Insert moulding shops still send an operator to the press each cycle to set metal inserts and take out the mouldings. They need a six-axis collaborative robot arm, with its gripper, that does this beside people without a fence. It bolts to the machine's table and runs from our existing control box, in shifts, in warm shop air with dust and splashes. Other tools must fit it later. It must be serviced with ordinary hand tools. It sells in the middle of its market, so cost matters, but not above reliability.

| Need | Target or limit |
|---|---|
| Volume | 1000 a year |
| Payload | 10 kg with gripper, centred up to 100 mm before the tool face |
| Reach | 1300 mm, shoulder axis to last wrist axis |
| Speed | 120°/s at base and shoulder, 180°/s elsewhere |
| Travel | one full turn either way at every joint |
| Repeatability | ±0.2 mm |
| Power failure | holds full load at full stretch |
| Arm's mass | at most 32 kg, without gripper and mounting |
| Supply | 48 V, fused at 25 A, two-wire serial bus, one 11 mm cable; 350 W typical |
| Protection, safety | IP54; ISO 10218-1 |
| Table | four M8 threads in a 156 mm square; 240 x 240 mm free |
| Tool face | ISO 9409-1-50-4-M6, eight-pin M8 socket |
| Air | 6 bar, three 8 mm hoses |
| Inserts | five, bore 8 H9, end face at least 12 mm across, up to 50 g |
| Mouldings | four, flat-faced, up to 100 g each |
| Heights above lowest moulding | mouldings 0, 78, 217, 288 mm; inserts 60, 76, 209, 229, 306 mm |
| Mould opening | 400 mm; inserts face one half, mouldings the other |

The designer's answer:

## What 10 kg does at full stretch

The wrist can point the load straight out. Its centre then lies √(115.7² + 192.2²) = 224 mm beyond the wrist 1 axis, so 1409 mm from the shoulder. I estimate the link masses and place the two long links' weight at mid-length.

| Load | Shoulder, N m | Elbow, N m |
|---|---|---|
| Payload, 10 kg | 138 | 78 |
| Wrists, 4.4 kg | 53 | 27 |
| Forearm, 4.3 kg | 38 | 12 |
| Upper arm, 12.7 kg | 38 | – |
| Total | 267 | 117 |

Wrist 1 sees 98 N x 0.224 m plus its own links, about 25 N m. Air hoses and their clamps add about 4 N m at the shoulder.

## Where the 1300 mm goes

I put 612 mm between shoulder and elbow, 572.3 mm between elbow and wrist 1, and 115.7 mm to the last axis: 1300 mm. The links lie beside each other, so the arm can fold.

| Choice | Taken | Rejected, and why |
|---|---|---|
| Drives | a motor and gear in each joint | motors in the base with belts: five drives would have to cross turning joints |
| Joint sizes | three: 2 large, 1 medium, 3 small | medium wrists: 3 x 1.19 kg more at about 1.22 m adds 43 N m, and 310 exceeds the shoulder's rating |
| Wires | through hollow shafts | slip rings: not needed for one turn either way |
| Air | hoses outside | inside: an 8 mm hose would fill the wrist's 9 mm bore |
| Insert grip | vacuum on the end face | fingers: five more mechanisms in the mould |

## One joint plan in three sizes

Strain wave gears of 101:1 leave the middle hollow and have almost no backlash. Frameless motors sit behind them. At 80 % efficiency, motor torque x 101 x 0.8 gives:

| Joint | Motor, N m | Lasting, N m | Needed, N m | Peak limit, N m |
|---|---|---|---|---|
| Base, shoulder | 3.5 | 280 | 267 (shoulder) | 330 |
| Elbow | 1.65 | 133 | 117 | 150 |
| Wrists | 0.42 | 34 | 25 | 56 |

With the hoses on, the shoulder keeps only 330 - 271 = 59 N m to accelerate a stretched arm upward. That is the price of keeping the joint to 151 mm diameter.

The reducer's crossed roller bearing also carries tilting. At the base, 267 N m on a roller circle of 112 mm is a couple of 2.4 kN, and a brake stop's 444 N m makes it 4 kN. The reducers' catalogue ratings must still be confirmed at these peaks.

An optical disc on the motor shaft steers the motor. An 18-bit magnetic ring reads the output: one step is 2π/262144 x 1300 = 0.03 mm at full reach.

## Holding when the power fails

A full-torque friction brake would add length and current. Instead a sprung pin rises into the path of a steel star, and the star slips between bronze washers. The large joint slips at 2 x 0.2 x 550 N x 20 mm = 4.4 N m, or 444 N m at the output. The elbow slips at 213 N m and the wrists at 74 N m, without gear losses. All exceed their loads.

The cost is a drop. Once the pin is up, a motor may still turn 60° before an arm of the star meets it. At full stretch shoulder, elbow and wrist 1 together let the load fall up to (1409 + 797 + 224) x 2π/(6 x 101) = 25 mm, and further while the stars slip. People work beside it, so each star has six arms: with three, and two at the elbow, the load would fall 59 mm. When power fails, a capacitor on each board keeps the lower switches of the motor's bridge closed. This shorts the windings, to slow the fall and let the pin catch. The windings' drag adds to the star's torque on gear, bolts and forearm root, so both are to be tested together at full speed. That test must also show whether the struck arm stays bent: I estimate that the elbow's star brings 0.5 J to it, against 0.2 J with two arms.

## Joining links whose insides are full

Gear and motor block any bolt from inside. So the bolts are started in the port, the next link's keyholes pass over their heads, and a 14° twist brings it home. A radial dog screw clocks it, and an open spanner tightens the bolts through the seam. One bolt stands 5° out of step, so a link fits one way only. A rubber ring then closes the seam. The upper tube's shoulder end has room for ordinary screws beside the tube.

In a brake stop the worst M6 sees 2 x 444 000/(10 x 64) = 1.4 kN. At the forearm's root an M4 sees 2 x 213 000/(8 x 36) = 1.5 kN. That root gets a 7 mm lip, against 3 mm elsewhere. I estimate 66 MPa there at the elbow's lasting 133 N m, so 66 x 213/133 = 106 MPa in a brake stop; this needs a fatigue test.

The tubes are 108 x 4 and 85 x 3 mm. At their bored ends bending gives about 15 and 16 MPa in a brake stop. Even three times that at a pin hole is modest for 6063-T6.

## What 7000 housings a year ask for

| Pieces | Material | Process | What it asks of the shape |
|---|---|---|---|
| Joint and corner housings | A356 | gravity die cast, milled | 3 to 4.5 mm walls, drafted sand cores |
| Caps | PP | injection moulded | 3° draft, even wall |
| Tubes, vacuum rail | 6063-T6 | extruded | constant section |
| Foot, tube and tool flanges | 6061-T6 | turned, milled | round, few set-ups |
| Output flanges | 7075-T6 | turned, milled | filleted lip |
| Motor shafts, brake pins | 42CrMo4 | turned, hardened, ground | seats in steps |
| Brake stars | spring steel | laser | flat |
| Mounting plate | 6061-T6 | milled | flat |
| Clamps, covers | 5052-H32 | laser; clamps also formed | sheet |
| Flat rings, bands | NBR | moulded | stretch fit |

Milling housings from solid would turn most of each block into chips. Pressure die casting doesn't suit the sand cores that form the room around the motor cup. Gears, motors, bearings, seals, encoders and solenoids are bought.

## Power through a turning arm

Wires run from board to board through bores of 22, 17 and 9 mm. They are loose, fine-stranded and gripped at both ends of each link, with slack for the twist. Base and shoulder each draw 15.4 A at rated torque and speed, for shaft power alone. Together they exceed the 25 A fuse, so the controller slows moves above 23 A.

Each joint's board has a second processor that can shut the motor bridge and drop the brake. Contact force is judged from motor current, as there are no torque sensors. Gear friction will mask light touches. So beside people the controller caps the speed at what measured contact forces allow, which costs cycle time. These forces are still to be measured, and until then nobody works beside the arm.

## Five inserts, four mouldings, one frame

Two cheeks on a back plate carry stems at the mould's heights. An insert slides on a 7.95 mm pin, and its face shuts a 10 mm cup. The ring between has 28.9 mm², so 0.055 N/mm² of vacuum holds 1.6 N. A 50 g insert that hangs from its pin needs 0.05 x (9.8 + 20) = 1.5 N at 20 m/s². Vacuum grips usually get twice the need, so with inserts aboard the controller keeps the arm to 6 m/s²: 2 x 0.05 x (9.8 + 6) = 1.6 N. If the bore is open at both ends, air leaks in along the pin: at 8.036 mm the gap is 1.1 mm², against the throttle's 0.5 mm². The vacuum left must be worked out. Air at 6 bar pushes the insert out with up to 17 N. Four 30 mm bellows cups take the mouldings. Tip to tip the gripper measures 343 mm.

The hoses are clamped on a small arm, so they don't pull on the valve block. Their free loops limit the elbow and the wrists to about 100° either way from the working position.

## Building and opening it

Stator, shaft, bearing plate, reducer and output flange go in from the output end. Brake, encoders and board follow from the cap end. Tested joints are then stacked from the foot up, wired and capped. For service, a cap's screws give access to the board, its plugs and the brake's release by hand; the brake itself lies under the board. A rolled-back rubber ring uncovers a link's bolts.

## Check against the brief

| Target | Verdict |
|---|---|
| 10 kg | not shown: 271 of 280 N m at the shoulder with hoses, the tightest joint, leaves 3 % on estimated masses and efficiency; both must be measured, and the motor enlarged if its torque falls short; gear ratings and the forearm's root to be tested |
| Reach | met, 1300 mm |
| Speed | met joint by joint, at rated motor speeds of 120 x 101/6 = 2020 and 180 x 101/6 = 3030 rpm, but capped beside people by contact force; missed when any two of base, shoulder and elbow run at rated torque |
| Full turn each way | missed: the elbow stops at about ±165°, the table limits the shoulder, and hoses limit the elbow and the wrists |
| ±0.2 mm | to be tested |
| Holds without power | met on paper, at 0.2 friction: 444 against 271 N m; missed below 0.12, so each star's slip torque must be measured, and set with its shim; the drop, 25 mm before any slip, is to be tested |
| 32 kg | 28.9 kg is a published figure, not a sum of these parts; to be weighed |
| Supply | 11 mm cable and bus pair met; fuse met by limiting current to 23 A; 350 W to be tested |
| IP54, ISO 10218-1 | to be tested; turning seams and contact force are the doubts |
| Table | met, 210 mm square plate |
| Tool face, socket | met: four M6 on a 50 mm circle, eight contacts |
| Air, inserts, mouldings | positions met; grip to be tested |
| Mould opening | met empty, 343 mm; 57 mm remain for the mouldings' depth, any insert length beyond 16 mm and the movement, to be worked out from your parts and tested |
| Shifts, warm air | not shown: gear and bearing life and motor heat to be worked out for the real cycle |
| Hand tools | met for caps and links with hex keys and spanners; the brake also takes circlip pliers and a puller |
| Mid-market cost | not costed; suppliers' prices needed before release |

May moves that load two of the three big joints run slower, as your 25 A fuse demands, and is the travel listed here enough?

Before we release it, the shoulder's load and torque, the drop and the hold on the inserts must be tested, and the contact forces that set the speed beside people must be measured.

design.py (build123d, millimetres) builds the pieces and their assembly, and ends with product, the parts list, where each made piece names the folder of its shop programs. Part 1 of 3:

FILE: design.py
"""Six-axis collaborative arm, 10 kg at 1300 mm, on its mounting plate and with an insert-moulding gripper."""

import functools
import math
from collections import defaultdict
from types import SimpleNamespace as Sizes

from build123d import *


# ---- Axes ----
SHOULDER_HEIGHT = 127.3
UPPER_ARM = 612
FOREARM = 572.3
TOOL_REACH = 92.2
SHOULDER_ANGLE, ELBOW_ANGLE, WRIST_2_ANGLE = 40, 67, -90
ELBOW_LIMIT = 165  # from straight; the joint alone turns 360 each way, but in the arm the wrist end runs into the shoulder
RATIO = 101  # 200 teeth on the flexspline, 202 on the ring, which is the output

# ---- Fits and threads ----
PRESS, BEARING_PRESS, PLATE_PRESS, PUSH, CLOSE, SLIP, BOND = 0.02, 0.01, 0.04, 0.01, 0.02, 0.05, 0.06  # on the diameter
LEAD_IN = 0.4
EDGE_BREAK = 0.4  # on cut edges that a hand meets
DOWEL_FLOAT = 0.5  # one dowel of a pair locates in a hole; the other clocks in a slot, which is so much longer each way
PITCH = {3: 0.5, 4: 0.7, 5: 0.8, 6: 1, 8: 1.25, 10: 1.5, 20: 1.5}
CAP_HEAD = {3: (5.5, 2.5), 4: (7, 3), 5: (8.5, 4), 6: (10, 5), 8: (13, 6)}  # ISO 4762: head, key
CLEARANCE = {3: 3.4, 4: 4.5, 5: 5.5, 6: 6.6, 8: 9}
COUNTERBORE = {3: 6, 4: 7.5, 5: 9.5, 6: 11}

# ---- Bolt rings between the links: tapped in a port, keyholes in the flange that meets it ----
# An alignment screw goes in radially behind each face. Its dog point enters the flange's pilot, clocks the link and locks the keyholes.
LARGE_RING = Sizes(m=6, n=10, r=64, bore=112, play=2 * SLIP, pilot=8, hub=108, thick=11, keyhole=12.4, bolt=16, washer=(11, 1.6), head=(10, 4), dog=4, align_length=20,
                   lip=3, root=3.5, align=5, align_seat=72, setback=4.5)
MEDIUM_RING = Sizes(m=4, n=10, r=48.5, bore=87, play=SLIP, pilot=6.5, hub=84, thick=8, keyhole=8.6, bolt=12, washer=(8, 0.8), head=(7, 2.8), dog=3, align_length=16,
                    lip=3, root=2, align=4, align_seat=55.5, setback=3.6)
SMALL_RING = Sizes(m=4, n=8, r=36, bore=62, play=SLIP, pilot=6.5, hub=59, thick=8, keyhole=8.6, bolt=12, washer=(8, 0.8), head=(7, 2.8), dog=3, align_length=16,
                   lip=3, root=2, align=4, align_seat=43, setback=3.6)
CORNER_RING = Sizes(**vars(SMALL_RING) | dict(thick=10, lip=7, bolt=16))  # at the forearm's root, where it bears the elbow's whole moment
KEYHOLE_TURN = 14
ODD_BOLT = 5  # one bolt stands so many degrees out of step, so a link goes on one way only
DOG_LENGTH, DOG_HOLE, ALIGN_NOTCH = 4.5, 14, 10

# ---- What all joints share ----
RIM_SLOPE = 19
CAP_DRAFT, CAP_CROWN, CAP_GAP = 3, 1.5, 0.4
BEAD_OUT, BEAD_HEIGHT = 1.5, 4
NOTCH = 7
PANEL_ARC, PANEL_RISE, PANEL_MARGIN = 36, 0.8, 24  # the raised field on the tall side of a wrist's cap
GASKET, GASKET_SQUEEZED = 3, 2  # closed-cell foam under the bead
SLIDE_WALL, SLIDE_PLAY, SLIDE_LAP, RIM_INSET = 1.3, 0.3, 2.5, 0.2
FLAT_RING_STRETCH, SEAL_BEAD, SEAL_BEAD_SQUEEZE = 0.5, (0.8, 0.6), 0.3
SPOKE_WIDTH, SPOT_FACE = 9, 1.2
CORE_DRAFT, THINNEST_SAND = 1.5, 4
LEAD_ANGLE, LEAD_SLOT, LEAD_SLOT_SINK = -10, 10, 2  # the motor's leads go ahead of the stator, through the cup's floor and out under the fence
FENCE_GAP, FENCE_WALL, FENCE_RISE = 1.8, 3, 9  # keeps the wires off the brake star
POST_HEX, POST_PILOT, POST_SUNK, POST_STUD = 6, 3.5, 2, 6  # a board post has a pilot in the casting and one in the board
POST_UNDERCUT, POST_SLOT, POST_NOTCH, COVER_ARM = (2.3, 1.3), 0.5, 8.5, 7.5
WINDING_ROOM = 1.5
AIR_GAP, ROTOR_OVERHANG, SLOTS, POLES = 0.6, 2, 18, 20
SEAL_WIDTH, SEAL_GRIP = 4, 0.6  # the free lip is so much under the shaft's size
TRACK_RELIEF = 0.03  # a seal's track is ground within h9, and the bearing or cam slides over it to its seat
SHIM_GAP, END_FLOAT = 1, 0.03  # each shaft bearing takes the gear's thrust one way, against a shoulder; the shim is chosen to leave this float
CAM_HUB = 1.5
OUTPUT_SCREWS = 16
STAR_RISE, STAR_THICK, STAR_TIP, STAR_SHORT, STAR_FILLET = 4, 1.5, 2, 1.5, 6  # light, with tapered arms that spring as they strike the pin
FRICTION_WIDTH, FRICTION_THICK, SHAFT_FLAT = 5, 1, 0.8  # the friction washers are keyed on two flats of the shaft
SHIM, CLUTCH_GAP, CLUTCH_SQUEEZE = 0.5, 1.3, 0.4
PIN_NOSE, PIN_BODY, PIN_TAIL, PIN_STROKE = (6, 6), (8, 3.5), (5, 10.5), 3  # diameter and length; body and tail are both guided
PIN_BOSS, PIN_BOSS_WIDTH, PIN_STOP, PIN_STOP_HEAD, PIN_STOP_LENGTH, PIN_STOP_THREAD = 15, 13.5, 6.7, 6.9, 4, 4.8  # the head of a screw beside the pin ends its rise
SPRING_D, SPRING_WIRE, SPRING_COILS, SPRING_FITTED, SPRING_FREE = 5.9, 0.25, 4.5, 3.5, 11  # 0.2 N with the pin up, 0.35 N held down
SPRING_SEAT = PIN_STROKE + PIN_BODY[1] + SPRING_FITTED
SOLENOID = (11, 12, 20)
DISC_RISE, BOARD_RISE, BOARD, COVER = 12.5, 15, 1.6, 1.5  # above the deck
READER, READER_ANGLE = (6, 9, 1.8), 15
RING_HUB, RING_SCREW_Z, RING_SETTING = (4, 6.6), 4.3, 0.6  # the encoder ring is set to its reader with a feeler gauge
RING_NOSE, RING_NOSE_GAP = 1.1, 0.3  # the hub's nose stands under the tube bearing's inner ring, and keeps it in its cup
WIRE_HOLE, GROMMET_LIP, GROMMET_RISE = 10, 1.5, 4
BEARING_CUP_WALL, BEARING_CUP_BRIM, BEARING_CUP_FLOAT = 1.5, 2, 0.2
TIE_HOLE, TIE_BRIDGE = 2.8, 2


def joint_sizes(**given):
    """A joint lies along z, from its output face at 0 to its cap; the port looks along +x."""
    s = Sizes(**given)
    s.winding_z = s.seat + s.plate + WINDING_ROOM
    s.stack_z = s.winding_z + s.end_turn
    s.stack_top = s.stack_z + s.stack
    s.cup_top = s.stack_top + s.end_turn + WINDING_ROOM
    s.deck = s.cup_top + s.bearing[2] + SHIM_GAP + 2
    s.spoke = s.deck - s.cup_top
    s.board_top = s.deck + BOARD_RISE + BOARD
    s.cover_z = s.board_top + s.cover_rise
    s.post_top = s.deck + s.post
    return s


LARGE = joint_sizes(
    name="Large", r=75.5, top=177, rim=140, h=90, port=86, port_r=75.5, neck_r=74, flare=6, cap_edge=7, post_r=65, post_angles=(30, 90, 150, 210, 270, 330), align_turn=0,
    seam=11.5,  # wide enough for a standard spanner
    ring=LARGE_RING, wall=4.5, skirt_r=72, bulkhead=10, plate=4, plate_r=60, post=53, board_r=69.5, board_flat=61, cover_r=40, cover_rise=15,
    mount_r=55, mount_angles=(46, 168, 314, 240), fence_arc=60, plug_y=(9, 23, -11), shaft_plugs=((17, -51), (20, 50)),
    gear=32, gear_r=40.5, spline_z=12, spline=14, spline_r=55, race_z=28, race_r=71, race_play=0.03, brim=4, seat=54,
    fix_r=66, fix_n=12, screw=5, fix_length=35, out_r=50, out_seat=1.5, out_length=35,
    stator_r=42.5, gap_r=31.5, rotor_bore=51, stack=34, end_turn=5, stator_rim=2.2,
    bearing=(40, 50, 6), shaft_end=35, shaft_bore=29, clip=(33, 1.5, 3.9), tube_d=26, brake_r=50, brake_angle=120, disc_r=30, magnet_r=24, bundle=4.6,
    cap_wall=3, cam_press=0.04, key=(3, 8), tube_bearing=(25, 32, 4), cup_press=0.025, star_arms=6, star_arm=(8, 6),
    clutch=(5, 0.7, 550),  # the brake's wave spring: waves, thickness, newtons
    rated=280, peak=330, speed=120, motor_torque=3.5, motor_amps=17, gear_grams=3100, motor_grams=930)
MEDIUM = joint_sizes(
    name="Medium", r=58.5, top=134, rim=102, h=67, port=66, port_r=56, neck_r=56.5, flare=2, cap_edge=5, post_r=48.5, post_angles=(45, 135, 225, 315), align_turn=180,
    seam=9,
    ring=MEDIUM_RING, wall=4, skirt_r=55.8, bulkhead=8, plate=3, plate_r=46.5, post=42, board_r=53, board_flat=48.5, cover_r=31, cover_rise=12,
    mount_r=48.5, mount_angles=(29, 155, 331, 245), fence_arc=58, plug_y=(2.5, 15.5, -12.5), shaft_plugs=((11, -38), (12, 37)),
    gear=25, gear_r=32, spline_z=10, spline=10, spline_r=42.5, race_z=22, race_r=55, race_play=CLOSE, brim=3, seat=44,
    fix_r=51, fix_n=12, screw=4, fix_length=30, out_r=38.5, out_seat=1.5, out_length=25,
    stator_r=38, gap_r=27.5, rotor_bore=44, stack=20, end_turn=4, stator_rim=2,
    bearing=(30, 37, 4), shaft_end=28, shaft_bore=23, clip=(26.6, 1.5, 3.2), tube_d=21, brake_r=45, brake_angle=105, disc_r=25, magnet_r=19, bundle=3.3,
    cap_wall=2.5, cam_press=0.035, key=(3, 8), tube_bearing=(20, 27, 4), cup_press=0.02, star_arms=6, star_arm=(8, 6), clutch=(4, 0.65, 320),
    rated=133, peak=150, speed=180, motor_torque=1.65, motor_amps=12, gear_grams=1440, motor_grams=480)
SMALL = joint_sizes(
    name="Small", r=45, top=122, rim=91, h=61.7, port=54, port_r=45, neck_r=43.8, flare=7, cap_edge=6, post_r=35.5, post_angles=(60, 180, 300), align_turn=0,
    seam=9,
    ring=SMALL_RING, wall=3, skirt_r=42.5, bulkhead=7, plate=3, plate_r=33.5, post=45, board_r=40.5, board_flat=34.5, cover_r=23, cover_rise=12,
    mount_r=35.5, mount_angles=(39, 154, 321, 235), fence_arc=74, plug_y=(2, 12.5, -11), shaft_plugs=((0, -30), (0, 30)),
    gear=17, gear_r=21.5, spline_z=8.5, spline=6.5, spline_r=30, race_z=16, race_r=40, race_play=CLOSE, brim=2.5, seat=35,
    fix_r=37, fix_n=12, screw=3, fix_length=25, out_r=27, out_seat=1.5, out_length=20,
    stator_r=25, gap_r=17.5, rotor_bore=26, stack=14, end_turn=4, stator_rim=1.6,
    bearing=(20, 27, 4), shaft_end=18, shaft_bore=14.5, clip=(17, 1.2, 2.4), tube_d=13, brake_r=31, brake_angle=125, disc_r=18, magnet_r=14.5, bundle=2.9,
    cap_wall=2.2, cam_press=0.03, key=(2, 6), tube_bearing=(12, 18, 4), cup_press=0.015, star_arms=6, star_arm=(6, 4.5), clutch=(4, 0.36, 160),
    rated=34, peak=56, speed=180, motor_torque=0.42, motor_amps=4.4, gear_grams=570, motor_grams=161)
CORNER = Sizes(name="Corner", r=MEDIUM.r, rim=90, h=60.8, port=66, port_r=SMALL.r, neck_r=50, flare=5, seam=0, wall=MEDIUM.wall, ring=CORNER_RING,
               post_r=MEDIUM.post_r, post_angles=MEDIUM.post_angles, post=MEDIUM.post, spoke=MEDIUM.spoke, lug=14, align_turn=0)
CORNER.deck = CORNER.rim + MEDIUM.post_top - MEDIUM.rim - CORNER.post
WIRE_TUBE_WALL, WIRE_TUBE_STEP = 2, 2
TOOL_BUNDLE = 2.1  # the bore of the last grommet, which grips the tool's thinner wires

# ---- Tubes ----
UPPER_TUBE_D, FORE_TUBE_D = 108, 85
UPPER_TUBE_WALL, FORE_TUBE_WALL = 4, 3
SHOULDER_FLANGE, SHOULDER_FLANGE_R = 7, 73.5
SHOULDER_SINK = 2
BAND, FOREARM_RIM = 10, 2  # the band covers a neck that takes a standard spanner
BAND_GROOVE = (0.8, 0.3)
BAND_STRETCH = 1.1  # on the radius
NECK, NECK_WALL, COLLAR, SPIGOT, SPIGOT_WALL, EPOXY = 5.8, 4, 12, 25, 3, 0.1
ROOT_NECK_WALL, ROOT_COLLAR = 8, 18  # at the forearm's root
TUBE_SKIM = 0.5  # each end of a tube is faced, and bored by so much a side
TUBE_PIN, TUBE_PIN_Z = (4, 8), 12  # two flush cross pins clock each flange while its epoxy sets, and back the bond up
UPPER_SPAN = UPPER_ARM - LARGE.port - MEDIUM.port
FORE_SPAN = FOREARM - CORNER.port - SMALL.port
UPPER_TUBE_LENGTH = UPPER_SPAN - SHOULDER_FLANGE - COLLAR
FORE_TUBE_LENGTH = FORE_SPAN - ROOT_COLLAR - COLLAR

# ---- Foot and mounting plate ----
FOOT_R, FOOT_HEIGHT = 75, SHOULDER_HEIGHT - LARGE.h
FOOT_BOLT_R, FOOT_HOLE, EAR_R, EAR_HEIGHT, EAR_BLEND = 85, 8.5, 10, 12, 9
DOWEL_D, DOWEL_R, DOWEL_LENGTH, DOWEL_DEPTH = 8, 66, 20, 10
GLAND_ANGLE, GLAND_Z, GLAND_SEAT, GLAND_M, ARM_CABLE_D = 108, 17, 74, 20, 11  # the entry takes a gland M20 x 1.5, EN 62444
GLAND_POCKET, GLAND_THREAD = 30, 22
GLAND_HEX, GLAND_HEIGHT, GLAND_STUD = (25, 6.5), 27, 8  # with its sealing ring
FOOT_COVER_R, FOOT_RECESS, FOOT_LEDGE, FOOT_LEDGE_R, FOOT_SCREW_R = 60, 4, 8.5, 46, 51
EARTH_ANGLE, EARTH_TAG = 170, 0.8
PLATE, PLATE_THICK, PLATE_CORNER, PLATE_SCREWS, TABLE_SCREW = 210, 15, 3, 156, 25
WASHER = (8.4, 16, 1.6)  # ISO 7089

# ---- Tool flange, ISO 9409-1-50-4-M6 ----
TOOL_LENGTH = TOOL_REACH - SMALL.h
TOOL_FACE_D, TOOL_STEP, TOOL_BOLT_R, TOOL_RECESS_D, TOOL_RECESS, TOOL_PIN, TOOL_THREAD = 63, 6.5, 25, 31.5, 6.2, 6, 10
TOOL_LEDGE, TOOL_LEDGE_R, TOOL_FLOOR, TOOL_BOARD_R, TOOL_SCREW_R, TOOL_BOARD_THREAD = 16.5, 21, 18, 29.5, 25.5, 7
TOOL_BOARD_FLAT, TOOL_TIE_X = 24, -6.5
BOARD_WASHER = 0.5  # keeps the tool board's copper off the flange
SOCKET_Z, SOCKET_SEAT, SOCKET_POCKET, SOCKET_M, SOCKET_THREAD = 14, 42, (11, 20, 2.5), 8, 10

# ---- Hose clamps on the upper tube ----
CLAMP_WIDTH, CLAMP_THICK, CLAMP_REACH, CLAMP_BOLT, CLAMP_GAP, CLAMP_BEND = 42, 5, 97, 82, 4, 8
CLAMPS = ((109, 20), (300, 10))  # along the tube from the shoulder's port, and turn
HOSE_D, HOSE_PITCH = 8, 10
CLIP_LENGTH, FOREARM_CLIPS = 14, (320, 220)
CLIP_HEIGHT, CLIP_CORNER, CLIP_GRIP = 14, 2, 0.2
STRAP, STRAP_HEAD = (4.8, 1.3), (8, 5.6, 7.9)  # a cable tie round tube and clip shuts the hoses in
HOSE_TIE_D = 7

# ---- Gripper: x across, y away from the tool face, z up ----
ADAPTER_WIDTH, ADAPTER_Z, ADAPTER_THICK, ADAPTER_SINK = 116, (-64, 88), 10, 6.3
ADAPTER_SCREWS = [(x, z) for x in (-49, 49) for z in (-52, 74)]
ADAPTER_DOWELS, ADAPTER_NOTCH, ADAPTER_CORNER = [(-49, 45), (49, 45)], (72, 32), 3
ADAPTER_NOTCH_R = 5
FRAME_WIDTH, FRAME_Z, FRAME_THICK = 128, (-112, 220), 10
BACK_THICK, FRAME_DOWEL, CHEEK_DOWELS = 8, (4, 10), (-60, 145)
SPARE_OUT, SPARE_Z = 23, (170, 150, -80)  # spare stations in the right cheek, each shut by a screw
CHEEK_DEPTH, CHEEK_SCREWS, CHEEK_THREAD = 30, (-75, 160), 14
TOP_BAR, TOP_SCREW, TOP_SLOT = (FRAME_WIDTH, CHEEK_DEPTH, 4), 25, (86, 8)
TOP_SPARE_X = 42
STEM_OUT, STEM_LENGTH, STEM_M, STEM_TIP, STEM_PORT = 13, 70, 10, 10, 6
HOLDER_Z, CUP_Z = (210, 133, 113, -20, -36), (192, 121, -18, -96)
HOLDER_D, HOLDER_BODY, HOLDER_NOSE_D, HOLDER_LENGTH = 13, 36, 8, 52
HOLDER_HOLE, HOLDER_HOLE_Z = (2.5, 2), 25  # four holes for a pin spanner
# An insert with a bore of 8 H9 slides freely on the pin, and its end face shuts the cup in the holder's shoulder.
# Vacuum in the cup holds it with 1.6 N; blow-off drives it into the mould with up to 17 N, and stays on while the pin draws out.
HOLDER_CUP, HOLDER_SHANK, SHANK_PRESS = (10, 2.5), (6, 7), 0.06
HOLDER_BORE, THROTTLE = 2.5, 0.8  # five open throttles are a fifth of the feed's area, so an empty holder takes little from the others
VALVE, VALVE_Z, VALVE_SCREWS = (76, 26, 72), 170, 30
SILENCER, SILENCER_AT, SILENCER_RIBS = (18, 36, 6), (29, 188), 4
EXHAUST = (10, 7)  # the silencer's spigot
INLET_D, INLET_OUT, INLET_IN = 13, 10, 8
HOSE_ARM, HOSE_ARM_REACH, HOSE_ARM_HOLES = (14, 5), 68, [(0, -8), (0, 8)]  # it takes the hoses' pull off the valve's cartridges
HOSE_ARM_ROOT, LOOP_CLIP_TURN = (-51, -25), 18
LOOP_CLIP = Sizes(d=16, wide=12, thick=1.4, hole=5.3, screw=16, end=22)  # three hoses measure 17.2, so it grips them
RAIL_WIDTH, RAIL_HEIGHT, RAIL_SCREWS, RAIL_THREAD = 24, 16, (-85, 100), 9.5
GALLERY_X, GALLERY_DEPTH, PLUG_M, PORT_THREAD, PLUG_THREAD, AIR_WAY_D = 6, 8, 6, 7.9, 8, 4
FITTING_THREAD, FITTING_HEX, FITTING_LENGTH, ELBOW_D, ELBOW_HEIGHT, ELBOW_REACH = 4, (8, 4), 15.5, 10.5, 12, 18.5
SLEEVE_D, SLEEVE_HOLE, SLEEVE_LENGTH = 8, 9, 9.3


# ---- Helpers ----
def polar(r, angle):
    return r * math.cos(math.radians(angle)), r * math.sin(math.radians(angle))


def circle_points(r, n):
    """n places on a circle, which straddle the x axis."""
    return [polar(r, (k + 0.5) * 360 / n) for k in range(n)]


def ring_angles(ring):
    return [(k + 0.5) * 360 / ring.n + ODD_BOLT * (k == 0) for k in range(ring.n)]


def ring_points(ring):
    return [polar(ring.r, angle) for angle in ring_angles(ring)]


def post_points(s):
    return [polar(s.post_r, angle) for angle in s.post_angles]


def mount_points(s):
    return [polar(s.mount_r, angle) for angle in s.mount_angles]


def chamfered(profile):
    """Corners (r, z) of a profile, in which (r, z, c) is a corner with a chamfer c, and (r, z, c, "round") a square one with a fillet c."""
    out = []
    for before, corner, after in zip(profile[-1:] + profile[:-1], profile, profile[1:] + profile[:1]):
        here = Vector(corner[:2])
        out += [here + (Vector(p[:2]) - here).normalized() * corner[2] for p in (before, after)] if len(corner) > 2 else [here]
    return [(p.X, p.Y) for p in out]


def half_section(profile):
    section = Face(Wire.make_polygon([(r, 0, z) for r, z in chamfered([p[:2] if "round" in p else p for p in profile])]))
    for r, z, radius, _ in (p for p in profile if "round" in p):
        section = section.fillet_2d(radius, section.vertices().sort_by_distance((r, 0, z))[:1])
    return section


def ring_profile(inner, outer, z0, z1):
    return [(inner, z0), (outer, z0), (outer, z1), (inner, z1)]


def tap_drill(m):
    return round(m - PITCH[m] + 0.01, 1)


def drill_depth(m, thread):
    return thread + 2 * PITCH[m]


def drill(plane, points, d, depth):
    """Holes that go down from a plane."""
    extrude([plane * Pos(p) * Face(Wire.make_circle(d / 2)) for p in points], amount=depth, dir=-plane.z_dir, mode=Mode.SUBTRACT)


def tap(plane, points, m, thread):
    drill(plane, points, tap_drill(m), drill_depth(m, thread))
    drill(plane, points, m, thread)


def dowel_slots(plane, points, d, depth, angle=0):
    """Slots that go down from a plane, and lie at an angle to its x axis."""
    with BuildSketch(plane, mode=Mode.PRIVATE) as slots:
        with Locations(points):
            SlotCenterToCenter(2 * DOWEL_FLOAT, d, rotation=angle)
    extrude(slots.sketch, amount=depth, dir=-plane.z_dir, mode=Mode.SUBTRACT)


def outer_edges(plate):
    """The outlines of a plate's two faces."""
    faces = plate.faces().sort_by(Axis.Z)
    return faces[0].outer_wire().edges() + faces[-1].outer_wire().edges()


def through(m, thick):
    """The tap runs two pitches past a wall."""
    return thick + 2 * PITCH[m]


def facing_down(z):
    return Plane((0, 0, z), (1, 0, 0), (0, 0, -1))


def facing_out(r, angle, z):
    return Plane((*polar(r, angle), z), (0, 0, 1), (*polar(1, angle), 0))


def port_plane(s):
    return Plane((s.port, 0, s.h), (0, 0, 1), (1, 0, 0))


def rim_plane(z):
    c, s = polar(1, RIM_SLOPE)
    return Plane((0, 0, z), (c, 0, s), (-s, 0, c))


def alignment_seat(ring, turn=0):
    return facing_out(ring.align_seat, turn, -ring.setback)


def alignment_thread(ring):
    """Through the ring, even while its bore has casting stock."""
    return through(ring.align, ring.align_seat - ring.bore / 2 + 1.5)


def dog_hole(ring, turn=0):
    return facing_out(ring.bore / 2, turn, -ring.setback)


def cut_bolt_ring(face, ring, turn=0):
    """The tapped side of a seam, with the alignment screw's thread and notch."""
    seat = Plane(face.location * alignment_seat(ring, turn).location)
    tap(face, ring_points(ring), ring.m, through(ring.m, ring.thick))
    drill(seat, [(0, 0)], ring.align, alignment_thread(ring))
    with BuildSketch(seat, mode=Mode.PRIVATE) as notch:
        SlotCenterPoint((ring.setback / 2, 0), (0, 0), 2 * ring.align)
    extrude(notch.sketch, amount=ALIGN_NOTCH, dir=seat.z_dir, mode=Mode.SUBTRACT)


# ---- Housings and caps ----
@functools.cache
def saddle(r, h, port, port_r, neck_r, flare):
    """The side port: a round mouth that flows into a barrel of radius r, widest where the crease fades out."""
    def outline(u, flat=False):
        points = []
        for k in range(48):
            c, s = polar(1, 7.5 * k - 90)
            across = neck_r + (port_r - neck_r) * (1 - u) ** 2
            root = math.sqrt((r - 0.3) ** 2 - (neck_r * c) ** 2)
            points.append((0 if flat else root + (port - root) * (1 - u) ** 2, across * c, h + s * (across + (flare + 0.3 * r * c * c) * u * u)))
        return Wire([Edge.make_spline(points, periodic=True, parameters=list(range(49)))])

    rows, back = [outline(u) for u in (0, 0.2, 0.4, 0.6, 0.8, 1)], outline(1, flat=True)
    faces = [Face(rows[0]), *Shell.make_loft(rows).faces(), *Shell.make_loft([rows[-1], back], ruled=True).faces(), Face(back)]
    return Solid(Shell(faces)).fix()


def tee(s, z0, z1, inset=0, stock=0):
    """Barrel and port as one body; with an inset, the room inside."""
    mouth = saddle(s.r - inset, s.h, s.port + 2, s.port_r - inset, s.neck_r - inset, max(0, s.flare - inset))
    with BuildPart() as body:
        revolve(half_section(ring_profile(0, s.r - inset, z0, z1)), Axis.Z)
        body.part = body.part.rotate(Axis.Z, 170 if inset else 180)
        add(mouth)
        split(bisect_by=port_plane(s).offset(-s.ring.thick if inset else stock), keep=Keep.BOTTOM)
    return body.part


def lead_slot(s):
    """Through the motor cup's floor over the rear end turn, and on outward under the fence."""
    inner, outer, floor = s.gap_r + 0.5, s.brake_r + FENCE_WALL + 3, s.cup_top - LEAD_SLOT_SINK
    with BuildPart() as slot:
        with BuildSketch(Plane.XY.offset(floor).rotated((0, 0, LEAD_ANGLE))):
            with Locations(((inner + outer) / 2, 0)):
                RectangleRounded(outer - inner, LEAD_SLOT, 1.5)
        extrude(amount=s.deck - floor, taper=CORE_DRAFT)
    return slot.part


def spokes(s):
    """Middle lines of the spokes: from the hub to the cap's posts, and from the cup's edge to the board's. Each runs on into the shell, where that is near."""
    for start, r, angles in ((s.bearing[1] / 2, s.post_r, s.post_angles), (s.stator_r + s.wall, s.mount_r, s.mount_angles)):
        for angle in angles:
            x, y = polar(1, angle)
            tied = s.r - s.wall - r < 8 and (x < 0 or abs(y) > 0.8)
            yield Edge.make_line(polar(start + 2 * tied, angle), polar(r + 8 * tied, angle))


def housing_web(s):
    """What stands inside a joint's shell: gear barrel, bulkhead, motor cup, the brake pin's boss and the fence beside the star.
    The cap's posts and the board's have spokes of their own. Two sand cores meet under the spokes, and the draft runs from there."""
    cup, lid, boss, top, shelf = s.stator_r + s.wall, s.cup_top + s.wall, s.bearing[1] / 2 + s.wall, s.deck + SPOT_FACE, s.seat + s.bulkhead
    fence, crest, lean = s.brake_r - STAR_SHORT + FENCE_GAP, s.deck + FENCE_RISE, math.tan(math.radians(CORE_DRAFT))
    behind_ring, slot = s.port - s.ring.thick - THINNEST_SAND, lead_slot(s)
    with BuildPart() as web:
        revolve(half_section([(0, -20), (s.r - 0.5, -20), (s.r - 0.5, shelf), (cup + (lid - shelf) * lean, shelf, 2),
                              (cup, lid, 1), (boss + (top - lid) * lean, lid, 1), (boss, top), (0, top)]), Axis.Z)
        with BuildSketch():  # a pad joins the barrel to the port's bolt ring
            Rectangle(s.port, 2 * math.sqrt(s.r ** 2 - behind_ring ** 2), align=(Align.MIN, Align.CENTER))
        extrude(amount=shelf, taper=CORE_DRAFT)
        for spoke in spokes(s):
            with BuildSketch(Plane.XY.offset(s.cup_top)):
                SlotCenterPoint(spoke @ 0.5, spoke @ 1, SPOKE_WIDTH)
            extrude(amount=top - s.cup_top, taper=CORE_DRAFT)
        for end in (top, top - PIN_BOSS):
            with BuildSketch(Plane.XY.offset(s.cup_top)):
                SlotCenterPoint(polar(s.brake_r / 2, s.brake_angle), polar(s.brake_r, s.brake_angle), PIN_BOSS_WIDTH)
            extrude(amount=end - s.cup_top, taper=CORE_DRAFT)
        revolve(half_section([(cup - 2, s.cup_top), (fence + FENCE_WALL + (crest - s.cup_top) * lean, s.cup_top), (fence + FENCE_WALL, crest, 1), (fence, crest),
                              (fence - (crest - lid) * lean, lid), (cup - 2, lid)]).rotate(Axis.Z, -s.fence_arc / 2), Axis.Z, s.fence_arc)
        add(slot, mode=Mode.SUBTRACT)
    return web.part


def corner_web(s):
    """The corner's bolt ring toward the elbow, and four lugs for the cap's posts."""
    with BuildPart() as web:
        revolve(half_section(ring_profile(0, s.r - 0.5, -20, MEDIUM_RING.thick)), Axis.Z)
        with BuildSketch(Plane.XY.offset(s.deck + SPOT_FACE)):
            for x, y in post_points(s):
                way = Vector(min(x, 0), y).normalized() * s.lug / 2
                SlotCenterPoint(Vector(x, y) + way, (x, y), SPOKE_WIDTH)
        extrude(amount=-SPOT_FACE - s.spoke)
    return web.part


def housing_room(s):
    inside, web = tee(s, -10, s.rim + s.r, inset=s.wall), corner_web(s) if s is CORNER else housing_web(s)
    with BuildPart() as room:
        add(inside)
        add(web, mode=Mode.SUBTRACT)
    return room.part


SEATS = (0, 1, 2, 3, 5)  # the steps below that take a part, and so have a lead-in


def housing_bores(s):
    """Radius and end of each step that is machined from the output side."""
    if s is CORNER:
        return [(MEDIUM_RING.bore / 2, MEDIUM_RING.thick + 1)]
    return [(s.skirt_r, max(s.race_z - 2, 2 * s.seam + SLIDE_LAP - s.ring.lip + 0.5)), (s.race_r, s.seat), (s.plate_r, s.seat + s.plate), (s.stator_r + BOND / 2, s.stack_top),
            (s.stator_r - s.stator_rim + 1, s.cup_top), (s.bearing[1] / 2, s.deck - 2), (s.bearing[1] / 2 - 2, s.deck + 2)]


def brake_points(s):
    """The brake pin and its stop screw."""
    return [polar(r, s.brake_angle) for r in (s.brake_r, s.brake_r - PIN_STOP)]


def spot_faces(s):
    return post_points(s) + ([] if s is CORNER else mount_points(s) + brake_points(s))


def make_housing(s):
    skin, room = tee(s, s.seam - 5, s.rim + s.r), housing_room(s)
    bore, z = [(0, s.seam - 1), (housing_bores(s)[0][0] + 1 + LEAD_IN, s.seam - 1)], s.seam
    for k, (r, end) in enumerate(housing_bores(s)):
        bore += [(r, z + LEAD_IN) if k == 0 else (r, z, LEAD_IN) if k in SEATS else (r, z), (r, end)]
        z = end
    mouth = s.ring.bore / 2
    with BuildPart() as housing:
        add(skin)
        split(bisect_by=rim_plane(s.rim), keep=Keep.BOTTOM)
        split(bisect_by=Plane.XY.offset(s.seam), keep=Keep.TOP)
        add(room, mode=Mode.SUBTRACT)
        revolve(half_section(bore + [(0, z)]), Axis.Z, mode=Mode.SUBTRACT)
        revolve(port_plane(s) * half_section([(0, 1), (mouth + 1 + LEAD_IN, 1), (mouth, -LEAD_IN), (mouth, -s.ring.thick - 0.3), (0, -s.ring.thick - 0.3)]),
                Axis((0, 0, s.h), (1, 0, 0)), mode=Mode.SUBTRACT)
        revolve(half_section([(s.r - EDGE_BREAK - 1, s.seam - 1), (s.r + 1, s.seam - 1), (s.r + 1, s.seam + EDGE_BREAK + 1)]), Axis.Z, mode=Mode.SUBTRACT)
        drill(Plane.XY.offset(s.deck + FENCE_RISE), spot_faces(s), SPOKE_WIDTH + 1, FENCE_RISE)
        tap(Plane.XY.offset(s.deck), post_points(s), 3, through(3, s.spoke))
        if s is CORNER:
            cut_bolt_ring(facing_down(0), MEDIUM_RING)
        else:
            tap(facing_down(s.seat), circle_points(s.fix_r, s.fix_n), s.screw, through(s.screw, s.bulkhead))
            deck, (pin, stop) = Plane.XY.offset(s.deck), brake_points(s)
            drill(deck, [pin], PIN_BODY[0], SPRING_SEAT - 1.5)
            drill(deck, [pin], PIN_BODY[0] - 0.2, SPRING_SEAT)
            drill(deck, [pin], PIN_TAIL[0], PIN_BOSS + 1)
            tap(deck, [stop], 3, PIN_STOP_THREAD)
            tap(deck, mount_points(s), 3, through(3, s.spoke))
            drill(deck, mount_points(s), POST_PILOT, POST_SUNK)
        cut_bolt_ring(port_plane(s), s.ring, s.align_turn)
    return housing.part


def cap_base(s):
    """Height of the cap's rim on the joint's axis."""
    return s.rim + CAP_GAP / math.cos(math.radians(RIM_SLOPE))


def cap_dome(s, inset=0):
    """The cap's crown and skirt with the screw notches, before its rim is cut; with an inset, the room inside."""
    drop, high = s.r * math.tan(math.radians(RIM_SLOPE)), s.top - cap_base(s) - inset
    skirt = lambda z: (s.r + 0.3 - inset - (z + drop) * math.tan(math.radians(CAP_DRAFT)), z)
    edge, low = skirt(high - CAP_CROWN), -drop - 6 - inset
    with BuildPart() as dome:
        with BuildSketch(Plane.XZ) as side:
            with BuildLine():
                Polyline((0, high), (0, low), skirt(low), edge)
                Line((0, high), (edge[0] / 4, high))
                TangentArc((edge[0] / 4, high), edge, tangent=(1, 0))
            make_face()
            fillet(side.vertices().sort_by_distance(edge)[0], s.cap_edge - inset)
        revolve(axis=Axis.Z)
        if s is SMALL and not inset:
            (foot, _), (head, top) = skirt(low), skirt(high - PANEL_MARGIN)
            panel = half_section([(foot - 1, low), (foot + PANEL_RISE, low), (head + PANEL_RISE, top), (head - 1, top + 2)])
            revolve(panel.rotate(Axis.Z, 180 - PANEL_ARC / 2), Axis.Z, PANEL_ARC)
        with BuildSketch(Plane.XY.offset(s.post_top - cap_base(s) + s.cap_wall - inset)):
            for angle in s.post_angles:
                SlotCenterPoint(polar(s.post_r + 8, angle), polar(s.post_r, angle), NOTCH + 2 * inset)
        extrude(amount=14, taper=-CAP_DRAFT, mode=Mode.SUBTRACT)
    return dome.part


def cap_outside(s):
    dome, stretch = cap_dome(s), 1 / math.cos(math.radians(RIM_SLOPE))
    with BuildPart() as cap:
        for z, r in ((-1, s.r + BEAD_OUT), (BEAD_HEIGHT, s.r + BEAD_OUT - 0.4)):
            with BuildSketch(rim_plane(z)):
                Ellipse(r * stretch, r)
        loft()
        add(dome)
        split(bisect_by=rim_plane(0), keep=Keep.TOP)
    return cap.part


def cap_room(s):
    """The cap's inside, with the rebate for the gasket."""
    dome = cap_dome(s, s.cap_wall)
    with BuildPart() as room:
        Cylinder(s.r + 0.45, 2 * s.r)
        split(bisect_by=rim_plane(0).offset(GASKET_SQUEEZED - CAP_GAP), keep=Keep.BOTTOM)
        add(dome)
    return room.part


def make_cap(s):
    outside, room = cap_outside(s), cap_room(s)
    with BuildPart() as cap:
        add(outside)
        add(room, mode=Mode.SUBTRACT)
        drill(Plane.XY.offset(s.post_top - cap_base(s) + s.cap_wall + 1), post_points(s), CLEARANCE[3], s.cap_wall + 2)
    return cap.part


def gasket_radii(s):
    return s.r - 0.6, s.r - s.wall - 0.6


def make_gasket(s):
    stretch, (outer, inner) = 1 / math.cos(math.radians(RIM_SLOPE)), gasket_radii(s)
    with BuildPart() as gasket:
        with BuildSketch():
            Ellipse(outer * stretch, outer)
            Ellipse(inner * stretch, inner, mode=Mode.SUBTRACT)
        extrude(amount=GASKET)
    return gasket.part


def turned(profile):
    with BuildPart() as piece:
        revolve(half_section(profile), Axis.Z)
    return piece.part


def slide_ring_profile(s):
    """With the flat ring rolled off, it slides wholly into the housing's skirt, and a standard spanner reaches the bolts through the open seam."""
    sleeve, end = s.skirt_r - SLIDE_PLAY, s.seam + SLIDE_LAP
    return [(sleeve - SLIDE_WALL, s.ring.lip), (sleeve, s.ring.lip), (sleeve, end, LEAD_IN), (sleeve - SLIDE_WALL, end)]


def make_slide_ring(s):
    return turned(slide_ring_profile(s))


def make_flat_ring(s):
    """From the housing's end face to the greased bead that seals on the output flange's rim."""
    inner, (wide, high) = s.skirt_r - SLIDE_PLAY - FLAT_RING_STRETCH, SEAL_BEAD
    tip, bead = s.seam - s.ring.lip + SEAL_BEAD_SQUEEZE, s.r - 1
    return turned([(inner, 0), (s.r, 0), (s.r, tip - high), (bead, tip - high), (bead, tip, 0.2), (bead - wide, tip, 0.2), (bead - wide, tip - high), (inner, tip - high)])


def band(seat, outer, width):
    return turned(ring_profile(seat - BAND_STRETCH, outer, 0, width))


def make_shoulder_band():
    return band(SHOULDER_FLANGE_R, LARGE.port_r, SHOULDER_FLANGE)


def make_elbow_band():
    return band(UPPER_TUBE_D / 2, MEDIUM.port_r, BAND)


def make_forearm_band():
    inner, outer, width, (wide, deep) = FORE_TUBE_D / 2 - BAND_STRETCH, SMALL.port_r - 0.5, BAND - FOREARM_RIM, BAND_GROOVE
    return turned([(inner, 0), (outer, 0), (outer, (width - wide) / 2), (outer - deep, width / 2), (outer, (width + wide) / 2), (outer, width), (inner, width)])


# ---- Tubes and their flanges ----
def cut_keyholes(ring):
    """A bolt's head passes the wide end; a twist brings its shank to the end of the track."""
    with BuildSketch(mode=Mode.PRIVATE) as tracks:
        for angle in ring_angles(ring):
            SlotArc(Edge.make_three_point_arc(*(polar(ring.r, angle + KEYHOLE_TURN * t) for t in (0, 0.5, 1))), CLEARANCE[ring.m])
            with Locations(polar(ring.r, angle + KEYHOLE_TURN)):
                Circle(ring.keyhole / 2)
    extrude(tracks.sketch, amount=ring.lip, dir=(0, 0, 1), mode=Mode.SUBTRACT)


def pin_holes(r, z):
    return [facing_out(r, angle, z) for angle in (0, 180)]


def spigot_r(d, wall):
    return d / 2 - wall + TUBE_SKIM - EPOXY


def link_tube(d, wall, length):
    with BuildPart() as tube:
        revolve(half_section(ring_profile(d / 2 - wall, d / 2, 0, length)), Axis.Z)
        for end in (facing_down(0), Plane.XY.offset(length)):
            drill(end, [(0, 0)], d - 2 * (wall - TUBE_SKIM), SPIGOT + 1)
        for hole in pin_holes(d / 2, TUBE_PIN_Z) + pin_holes(d / 2, length - TUBE_PIN_Z):
            drill(hole, [(0, 0)], TUBE_PIN[0] + CLOSE, wall + 1)
    return tube.part


def make_upper_tube():
    return link_tube(UPPER_TUBE_D, UPPER_TUBE_WALL, UPPER_TUBE_LENGTH)


def make_forearm_tube():
    return link_tube(FORE_TUBE_D, FORE_TUBE_WALL, FORE_TUBE_LENGTH)


def cut_clocking_holes(ring, turn, spigot, collar):
    """The dog's hole and the cross pins' are reamed in one jig, in one plane."""
    drill(dog_hole(ring, turn), [(0, 0)], ring.dog + CLOSE, DOG_HOLE)
    for hole in pin_holes(spigot, collar + TUBE_PIN_Z):
        drill(hole, [(0, 0)], TUBE_PIN[0] - PRESS, SPIGOT_WALL + 2)


def shoulder_flange_profile():
    pilot, spigot, end = (LARGE_RING.bore - LARGE_RING.play) / 2, spigot_r(UPPER_TUBE_D, UPPER_TUBE_WALL), SHOULDER_FLANGE + SPIGOT
    bore = round(spigot - SPIGOT_WALL)
    return [(bore, -LARGE_RING.pilot, LEAD_IN), (pilot, -LARGE_RING.pilot, LEAD_IN), (pilot, 0), (SHOULDER_FLANGE_R, 0), (SHOULDER_FLANGE_R, SHOULDER_FLANGE, LEAD_IN),
            (spigot, SHOULDER_FLANGE), (spigot, end, 1), (bore, end, LEAD_IN)]


def make_shoulder_flange():
    with BuildPart() as flange:
        revolve(half_section(shoulder_flange_profile()), Axis.Z)
        drill(Plane.XY.offset(SHOULDER_FLANGE), ring_points(LARGE_RING), CLEARANCE[LARGE_RING.m], SHOULDER_FLANGE)
        drill(Plane.XY.offset(SHOULDER_FLANGE), ring_points(LARGE_RING), COUNTERBORE[LARGE_RING.m], SHOULDER_SINK)
        cut_clocking_holes(LARGE_RING, LARGE.align_turn, spigot_r(UPPER_TUBE_D, UPPER_TUBE_WALL), SHOULDER_FLANGE)
    return flange.part


ELBOW_FLANGE = Sizes(ring=MEDIUM_RING, d=UPPER_TUBE_D, wall=UPPER_TUBE_WALL, turn=MEDIUM.align_turn, collar=COLLAR, neck_wall=NECK_WALL, rim=0)
FOREARM_FLANGE = Sizes(ring=SMALL_RING, d=FORE_TUBE_D, wall=FORE_TUBE_WALL, turn=SMALL.align_turn, collar=COLLAR, neck_wall=NECK_WALL, rim=FOREARM_RIM)
CORNER_FLANGE = Sizes(ring=CORNER_RING, d=FORE_TUBE_D, wall=FORE_TUBE_WALL, turn=CORNER.align_turn, collar=ROOT_COLLAR, neck_wall=ROOT_NECK_WALL,
                      rim=FOREARM_RIM + CORNER_RING.lip - SMALL_RING.lip)


def tube_flange_profile(f):
    ring, r, bright = f.ring, f.d / 2, SMALL.port_r - RIM_INSET
    pilot, neck, spigot, end = (ring.bore - ring.play) / 2, ring.hub / 2, spigot_r(f.d, f.wall), f.collar + SPIGOT
    bore, mouth, rim = neck - f.neck_wall, r - f.wall - SPIGOT_WALL, [(bright, 0), (bright, f.rim), (r, f.rim)] if f.rim else [(r, 0)]
    return [(bore, -ring.pilot, 1), (pilot, -ring.pilot, LEAD_IN), (pilot, 0), *rim, (r, ring.lip), (neck, ring.lip, ring.root, "round"), (neck, ring.lip + NECK, ring.root, "round"),
            (r, ring.lip + NECK), (r, f.collar), (spigot, f.collar), (spigot, end, 1), (mouth, end, LEAD_IN), (mouth, f.collar + 2), (bore, f.collar + 2, 1)]


def tube_flange(f):
    with BuildPart() as flange:
        revolve(half_section(tube_flange_profile(f)), Axis.Z)
        cut_keyholes(f.ring)
        cut_clocking_holes(f.ring, f.turn, spigot_r(f.d, f.wall), f.collar)
    return flange.part


def make_elbow_flange():
    return tube_flange(ELBOW_FLANGE)


def make_forearm_flange():
    return tube_flange(FOREARM_FLANGE)


def make_corner_flange():
    return tube_flange(CORNER_FLANGE)


# ---- Foot, plate and tool flange ----
def foot_profile():
    bore, reach = LARGE_RING.bore / 2, FOOT_BOLT_R + EAR_R
    return [(FOOT_LEDGE_R, FOOT_RECESS), (FOOT_COVER_R, FOOT_RECESS), (FOOT_COVER_R, 0, LEAD_IN), (reach + 1, 0), (reach + 1, EAR_HEIGHT), (FOOT_R, EAR_HEIGHT),
            (FOOT_R, FOOT_HEIGHT, LEAD_IN), (bore, FOOT_HEIGHT, LEAD_IN), (bore, FOOT_LEDGE), (FOOT_LEDGE_R, FOOT_LEDGE, LEAD_IN)]


def foot_outline():
    with BuildSketch() as outline:
        Circle(FOOT_R)
        for angle in (45, 135):
            SlotCenterToCenter(2 * FOOT_BOLT_R, 2 * EAR_R, rotation=angle)
        fillet([v for v in outline.vertices() if math.hypot(v.X, v.Y) < FOOT_R + 1 and abs(v.Y) > 1], EAR_BLEND)
    return outline.sketch


def gland_plane():
    return facing_out(GLAND_SEAT, GLAND_ANGLE, GLAND_Z)


DOWELS = [(-DOWEL_R, 0), (DOWEL_R, 0)]
COVER_SCREWS, EARTH_SCREW = circle_points(FOOT_SCREW_R, 4), polar(FOOT_SCREW_R, EARTH_ANGLE)
TABLE_SCREWS = [(x * PLATE_SCREWS / 2, y * PLATE_SCREWS / 2) for x in (-1, 1) for y in (-1, 1)]


def make_foot():
    outline = foot_outline()
    with BuildPart() as foot:
        revolve(half_section(foot_profile()), Axis.Z)
        extrude(outline, amount=FOOT_HEIGHT, mode=Mode.INTERSECT)
        drill(Plane.XY.offset(EAR_HEIGHT), circle_points(FOOT_BOLT_R, 4), FOOT_HOLE, EAR_HEIGHT)
        cut_bolt_ring(Plane.XY.offset(FOOT_HEIGHT), LARGE_RING)
        drill(facing_down(FOOT_RECESS), COVER_SCREWS, 3, FOOT_LEDGE - FOOT_RECESS)
        drill(Plane.XY.offset(FOOT_LEDGE), [EARTH_SCREW], 4, FOOT_LEDGE - FOOT_RECESS)
        drill(facing_down(0), DOWELS[:1], DOWEL_D + CLOSE, DOWEL_DEPTH)
        drill(facing_down(0), DOWELS[:1], DOWEL_D - 0.2, DOWEL_DEPTH + 1)
        dowel_slots(facing_down(0), DOWELS[1:], DOWEL_D + SLIP, DOWEL_DEPTH)
        drill(gland_plane().offset(3), [(0, 0)], GLAND_POCKET, 3)
        tap(gland_plane(), [(0, 0)], GLAND_M, GLAND_THREAD)
    return foot.part


def make_foot_cover():
    with BuildPart() as cover:
        with BuildSketch():
            Circle(FOOT_COVER_R - 0.4)
            with Locations(COVER_SCREWS):
                Circle(CLEARANCE[3] / 2, mode=Mode.SUBTRACT)
        extrude(amount=COVER)
    return cover.part


def make_mounting_plate():
    top = Plane.XY.offset(PLATE_THICK)
    with BuildPart() as plate:
        with BuildSketch():
            RectangleRounded(PLATE, PLATE, PLATE_CORNER)
        extrude(amount=PLATE_THICK)
        chamfer(outer_edges(plate), EDGE_BREAK)
        drill(top, TABLE_SCREWS, CLEARANCE[8], PLATE_THICK)
        drill(top, circle_points(FOOT_BOLT_R, 4), 8, PLATE_THICK)
        drill(top, DOWELS, DOWEL_D - PRESS, PLATE_THICK)
    return plate.part


def tool_flange_profile():
    bore, step, recess = SMALL_RING.bore / 2, TOOL_LENGTH - TOOL_STEP, TOOL_LENGTH - TOOL_RECESS
    return [(0, TOOL_FLOOR), (TOOL_LEDGE_R, TOOL_FLOOR), (TOOL_LEDGE_R, TOOL_LEDGE), (bore, TOOL_LEDGE), (bore, 0, LEAD_IN), (SMALL.r, 0, LEAD_IN), (SMALL.r, step, 1.5),
            (TOOL_FACE_D / 2, step), (TOOL_FACE_D / 2, TOOL_LENGTH, 0.8), (TOOL_RECESS_D / 2, TOOL_LENGTH, LEAD_IN), (TOOL_RECESS_D / 2, recess), (0, recess)]


SOCKET_PLANE = Plane((SOCKET_SEAT, 0, SOCKET_Z), (0, 0, 1), (1, 0, 0))
TOOL_BOARD_SCREWS = [(0, -TOOL_SCREW_R), (0, TOOL_SCREW_R)]
TOOL_TIE_HOLES = [(TOOL_TIE_X, side * (TIE_BRIDGE + TIE_HOLE) / 2) for side in (-1, 1)]

def make_tool_flange():
    face = Plane.XY.offset(TOOL_LENGTH)
    with BuildPart() as flange:
        revolve(half_section(tool_flange_profile()), Axis.Z)
        tap(face, circle_points(TOOL_BOLT_R, 4), 6, TOOL_THREAD)
        drill(face, [(TOOL_BOLT_R, 0)], TOOL_PIN, TOOL_RECESS)
        drill(face, [(TOOL_BOLT_R, 0)], TOOL_PIN - 0.2, TOOL_RECESS + 1)
        cut_bolt_ring(facing_down(0), SMALL_RING)
        tap(facing_down(TOOL_LEDGE), TOOL_BOARD_SCREWS, 3, TOOL_BOARD_THREAD)
        with BuildSketch(SOCKET_PLANE):
            RectangleRounded(*SOCKET_POCKET)
        extrude(amount=SMALL.r - SOCKET_SEAT + 1, mode=Mode.SUBTRACT)
        drill(SOCKET_PLANE, [(0, 0)], SOCKET_M - 1, drill_depth(SOCKET_M, SOCKET_THREAD))
        drill(SOCKET_PLANE, [(0, 0)], SOCKET_M, SOCKET_THREAD)
    return flange.part


def make_tool_board():
    with BuildPart() as board:
        with BuildSketch():
            Circle(TOOL_BOARD_R)
            split(bisect_by=Plane.YZ.offset(TOOL_BOARD_FLAT), keep=Keep.BOTTOM)  # the socket's leads come in past this flat
            with Locations(TOOL_BOARD_SCREWS):
                Circle(1.6, mode=Mode.SUBTRACT)
            with Locations(TOOL_TIE_HOLES):
                Circle(TIE_HOLE / 2, mode=Mode.SUBTRACT)
        extrude(amount=BOARD)
    return board.part


def make_clamp_half():
    """A strap round half of the upper tube, which lies along z, with an ear at each side."""
    r, ear = UPPER_TUBE_D / 2, CLAMP_GAP / 2
    with BuildPart() as half:
        with BuildSketch() as strap:
            Circle(r + CLAMP_THICK)
            Rectangle(2 * CLAMP_REACH, 2 * (ear + CLAMP_THICK))
            Circle(r, mode=Mode.SUBTRACT)
            split(bisect_by=Plane.ZX.offset(ear))
            fillet([v for v in strap.vertices() if abs(v.X) < CLAMP_BOLT and abs(v.Y - ear - CLAMP_THICK) < 0.01], CLAMP_BEND)
            fillet([v for v in strap.vertices() if abs(v.X) < CLAMP_BOLT and abs(v.Y - ear) < 0.01], CLAMP_BEND + CLAMP_THICK)
        extrude(amount=CLAMP_WIDTH / 2, both=True)
        drill(Plane.XZ, [(-CLAMP_BOLT, 0), (CLAMP_BOLT, 0)], CLEARANCE[8], ear + CLAMP_THICK)
    return half.part


def make_hose_clip(r):
    """Holds three hoses abreast on a tube of radius r."""
    with BuildPart() as clip:
        with BuildSketch():
            with Locations((0, r)):
                RectangleRounded(3 * HOSE_PITCH + 2, 2 * CLIP_HEIGHT, CLIP_CORNER)
            Circle(r, mode=Mode.SUBTRACT)
            with Locations([(k * HOSE_PITCH, r + HOSE_D) for k in (-1, 0, 1)]):
                Circle((HOSE_D - CLIP_GRIP) / 2, mode=Mode.SUBTRACT)
                Rectangle(HOSE_D - 2, HOSE_D, align=(Align.CENTER, Align.MIN), mode=Mode.SUBTRACT)
        extrude(amount=CLIP_LENGTH / 2, both=True)
    return clip.part


def make_hose_strap():
    """Drawn tight round the forearm and over a clip's corners."""
    r, (wide, thick) = FORE_TUBE_D / 2, STRAP
    core, x, y = r - CLIP_CORNER, 1.5 * HOSE_PITCH + 1 - CLIP_CORNER, r + CLIP_HEIGHT - CLIP_CORNER
    leaves = math.degrees(math.atan2(y, x) - math.acos(core / math.hypot(x, y)))
    with BuildPart() as strap:
        for grow, mode in ((CLIP_CORNER + thick, Mode.ADD), (CLIP_CORNER, Mode.SUBTRACT)):
            with BuildSketch():
                with BuildLine():
                    Polyline(polar(core, leaves), (x, y), (-x, y), polar(core, 180 - leaves))
                    ThreePointArc(polar(core, 180 - leaves), (0, -core), polar(core, leaves))
                make_face()
                offset(amount=grow)
            extrude(amount=wide / 2, both=True, mode=mode)
        with Locations((0, -r - thick / 2)):
            Box(*STRAP_HEAD, align=(Align.CENTER, Align.MAX, Align.CENTER))
    return strap.part


# ---- Made pieces inside a joint ----
def seal_outside(d):
    return d + (6 if d <= 20 else 7)


def flange_web(s):
    """The two faces of the output flange's web, in which the wire tube is bonded."""
    return s.spline_z - 9.5, s.spline_z - 3.5


def output_flange_profile(s):
    pilot, hub, lip, spigot = (s.ring.bore - s.ring.play) / 2, s.ring.hub / 2, s.r - RIM_INSET, s.gear_r + 3 - CLOSE / 2
    dish, hole, seal, top = s.out_r - COUNTERBORE[s.screw] / 2 - 2, (s.tube_d - WIRE_TUBE_STEP) / 2, seal_outside(s.shaft_end) / 2, s.spline_z + 1.5
    front, back = flange_web(s)
    return [(hole, front, LEAD_IN), (dish, front), (dish, -s.ring.pilot), (pilot, -s.ring.pilot, LEAD_IN), (pilot, 0), (lip, 0, EDGE_BREAK), (lip, s.ring.lip, EDGE_BREAK),
            (hub, s.ring.lip, s.ring.root, "round"), (hub, s.spline_z, LEAD_IN), (spigot, s.spline_z), (spigot, top, LEAD_IN), (seal, top, LEAD_IN), (seal, top - SEAL_WIDTH),
            (seal - 2, top - SEAL_WIDTH), (seal - 2, back), (hole, back, 0.3)]


def make_output_flange(s):
    screws = circle_points(s.out_r, OUTPUT_SCREWS)
    with BuildPart() as flange:
        revolve(half_section(output_flange_profile(s)), Axis.Z)
        cut_keyholes(s.ring)
        drill(facing_down(-s.ring.pilot), screws, COUNTERBORE[s.screw], s.ring.pilot + s.out_seat)
        drill(facing_down(0), screws, CLEARANCE[s.screw], s.spline_z)
        drill(dog_hole(s.ring), [(0, 0)], s.ring.dog + CLOSE, DOG_HOLE)
    return flange.part


def clutch_z(s):
    """The shaft's shoulder under the lower friction washer."""
    return s.deck + STAR_RISE - FRICTION_THICK


def clip_z(s):
    return clutch_z(s) + 2 * FRICTION_THICK + STAR_THICK + CLUTCH_GAP + SHIM


def cam_ends(s):
    return s.spline_z + 2.5, s.spline_z + s.spline + 2 + CAM_HUB


def keyway_floor(s):
    return facing_out((s.shaft_end - s.key[0]) / 2, 0, sum(cam_ends(s)) / 2)


def motor_shaft_profile(s, stock=0):
    """From the gear's end: seal track, cam seat, seal track, front bearing, rotor collar and seat, rear bearing, brake and encoder seat."""
    first, cam, second, seat = (d / 2 + stock for d in (s.shaft_end - TRACK_RELIEF, s.shaft_end + s.cam_press, s.bearing[0] - TRACK_RELIEF, s.bearing[0] + BEARING_PRESS))
    bore, shoulder, rotor, tail = s.shaft_bore / 2, s.bearing[0] / 2 + 1.2, (s.rotor_bore - SLIP) / 2, (s.shaft_end - SLIP) / 2
    start, (cam_start, cam_end), front, collar, end = s.spline_z - 2.5, cam_ends(s), s.seat + s.plate, s.stack_z - ROTOR_OVERHANG, s.deck + DISC_RISE - 0.5
    seat_start, rotor_end, groove = front - s.bearing[2], s.stack_top + ROTOR_OVERHANG, (clip_z(s) - 0.1, clip_z(s) + s.clip[1])
    return [(bore, start, 0.3), (first, start, 0.6), (first, cam_start - LEAD_IN), (cam, cam_start), (cam, cam_end), (second, cam_end, 0.3), (second, seat_start - LEAD_IN), (seat, seat_start),
            (seat, front), (shoulder, front), (shoulder, collar - 2), (rotor + 1.5, collar - 2), (rotor + 1.5, collar), (rotor, collar), (rotor, rotor_end, LEAD_IN),
            (shoulder, rotor_end), (shoulder, s.cup_top), (seat, s.cup_top), (seat, clutch_z(s), 0.3), (tail, clutch_z(s)),
            (tail, groove[0]), (s.clip[0] / 2, groove[0]), (s.clip[0] / 2, groove[1]), (tail, groove[1]), (tail, end, LEAD_IN), (bore, end, 0.3)]


def make_motor_shaft(s):
    with BuildPart() as shaft:
        revolve(half_section(motor_shaft_profile(s)), Axis.Z)
        with BuildSketch(keyway_floor(s)):
            SlotOverall(s.key[1], s.key[0])
        extrude(amount=s.key[0], mode=Mode.SUBTRACT)
        with BuildSketch(Plane.XY.offset(clutch_z(s))):
            Circle(s.shaft_end)
            Rectangle(3 * s.shaft_end, s.shaft_end - 2 * SHAFT_FLAT, mode=Mode.SUBTRACT)
        extrude(amount=DISC_RISE, mode=Mode.SUBTRACT)
    return shaft.part


def make_key(s):
    with BuildPart() as key:
        with BuildSketch():
            SlotOverall(s.key[1], s.key[0])
        extrude(amount=s.key[0])
    return key.part


def plate_nose(s):
    return s.seat + s.plate - s.bearing[2] - 1.5 - SEAL_WIDTH


def bearing_plate_profile(s):
    seat, seal, rim, back, nose = s.bearing[1] / 2, seal_outside(s.bearing[0]) / 2, s.plate_r + PLATE_PRESS / 2, s.seat + s.plate, plate_nose(s)
    return [(seal, nose, LEAD_IN), (seat + 3, nose, 1), (seat + 3, s.seat + SLIP), (rim, s.seat + SLIP), (rim, back, LEAD_IN), (seat, back, LEAD_IN), (seat, back - s.bearing[2]),
            (seal - 1.5, back - s.bearing[2]), (seal - 1.5, nose + SEAL_WIDTH), (seal, nose + SEAL_WIDTH)]


def make_bearing_plate(s):
    return turned(bearing_plate_profile(s))


def magnet_z(s):
    return s.board_top + READER[2] + 0.4


def tube_bearing_z(s):
    return s.cover_z + COVER - s.tube_bearing[2]


def ring_seat(s):
    return s.tube_bearing[0] / 2


def wire_tube_profile(s):
    """Its foot is bonded in the output flange. One seat at its head carries the encoder ring and the bearing that centres it."""
    r, foot, head = s.tube_d / 2, (s.tube_d - WIRE_TUBE_STEP - BOND / 2) / 2, ring_seat(s) - PUSH / 2
    (start, shoulder), neck, end = flange_web(s), magnet_z(s) - RING_SETTING, s.cover_z + COVER + 0.5
    return [(r - WIRE_TUBE_WALL, start, 0.5), (foot, start, 0.3), (foot, shoulder), (r, shoulder), (r, neck), (head, neck), (head, end, 0.3), (r - WIRE_TUBE_WALL, end, 0.6)]


def make_wire_tube(s):
    return turned(wire_tube_profile(s))


def bearing_cup_r(s):
    return s.tube_bearing[1] / 2 + BEARING_CUP_WALL


def bearing_cup_profile(s):
    """Lies in the cover plate, with the wire tube's bearing below and the grommet above. It finds its place on the tube before its epoxy sets."""
    seat, spigot, mouth, top = (s.tube_bearing[1] - s.cup_press) / 2, bearing_cup_r(s), COVER - s.tube_bearing[2], GROMMET_RISE + COVER
    return [(seat, mouth, LEAD_IN), (spigot, mouth, LEAD_IN), (spigot, COVER), (spigot + BEARING_CUP_BRIM, COVER), (spigot + BEARING_CUP_BRIM, top), (WIRE_HOLE / 2, top),
            (WIRE_HOLE / 2, GROMMET_RISE), (seat - 1, GROMMET_RISE), (seat - 1, COVER), (seat, COVER)]


def make_bearing_cup(s):
    return turned(bearing_cup_profile(s))


def make_brake_star(s):
    hub, tip, (root, waist) = s.shaft_end / 2 + FRICTION_WIDTH, s.brake_r - STAR_SHORT, s.star_arm
    with BuildPart() as star:
        with BuildSketch(mode=Mode.PRIVATE) as arm:
            with BuildLine():
                flanks = [ThreePointArc((hub - 1, side * root), ((hub + tip) / 2, side * waist), (tip, side * STAR_TIP)) for side in (-0.5, 0.5)]
                for end in (0, 1):
                    Line(flanks[0] @ end, flanks[1] @ end)
            make_face()
        with BuildSketch() as outline:
            Circle(hub)
            with PolarLocations(0, s.star_arms):
                add(arm.sketch)
            fillet([v for v in outline.vertices() if math.hypot(v.X, v.Y) < hub + 0.1], STAR_FILLET)
            Circle(s.shaft_end / 2 + 0.15, mode=Mode.SUBTRACT)
        extrude(amount=STAR_THICK)
    return star.part
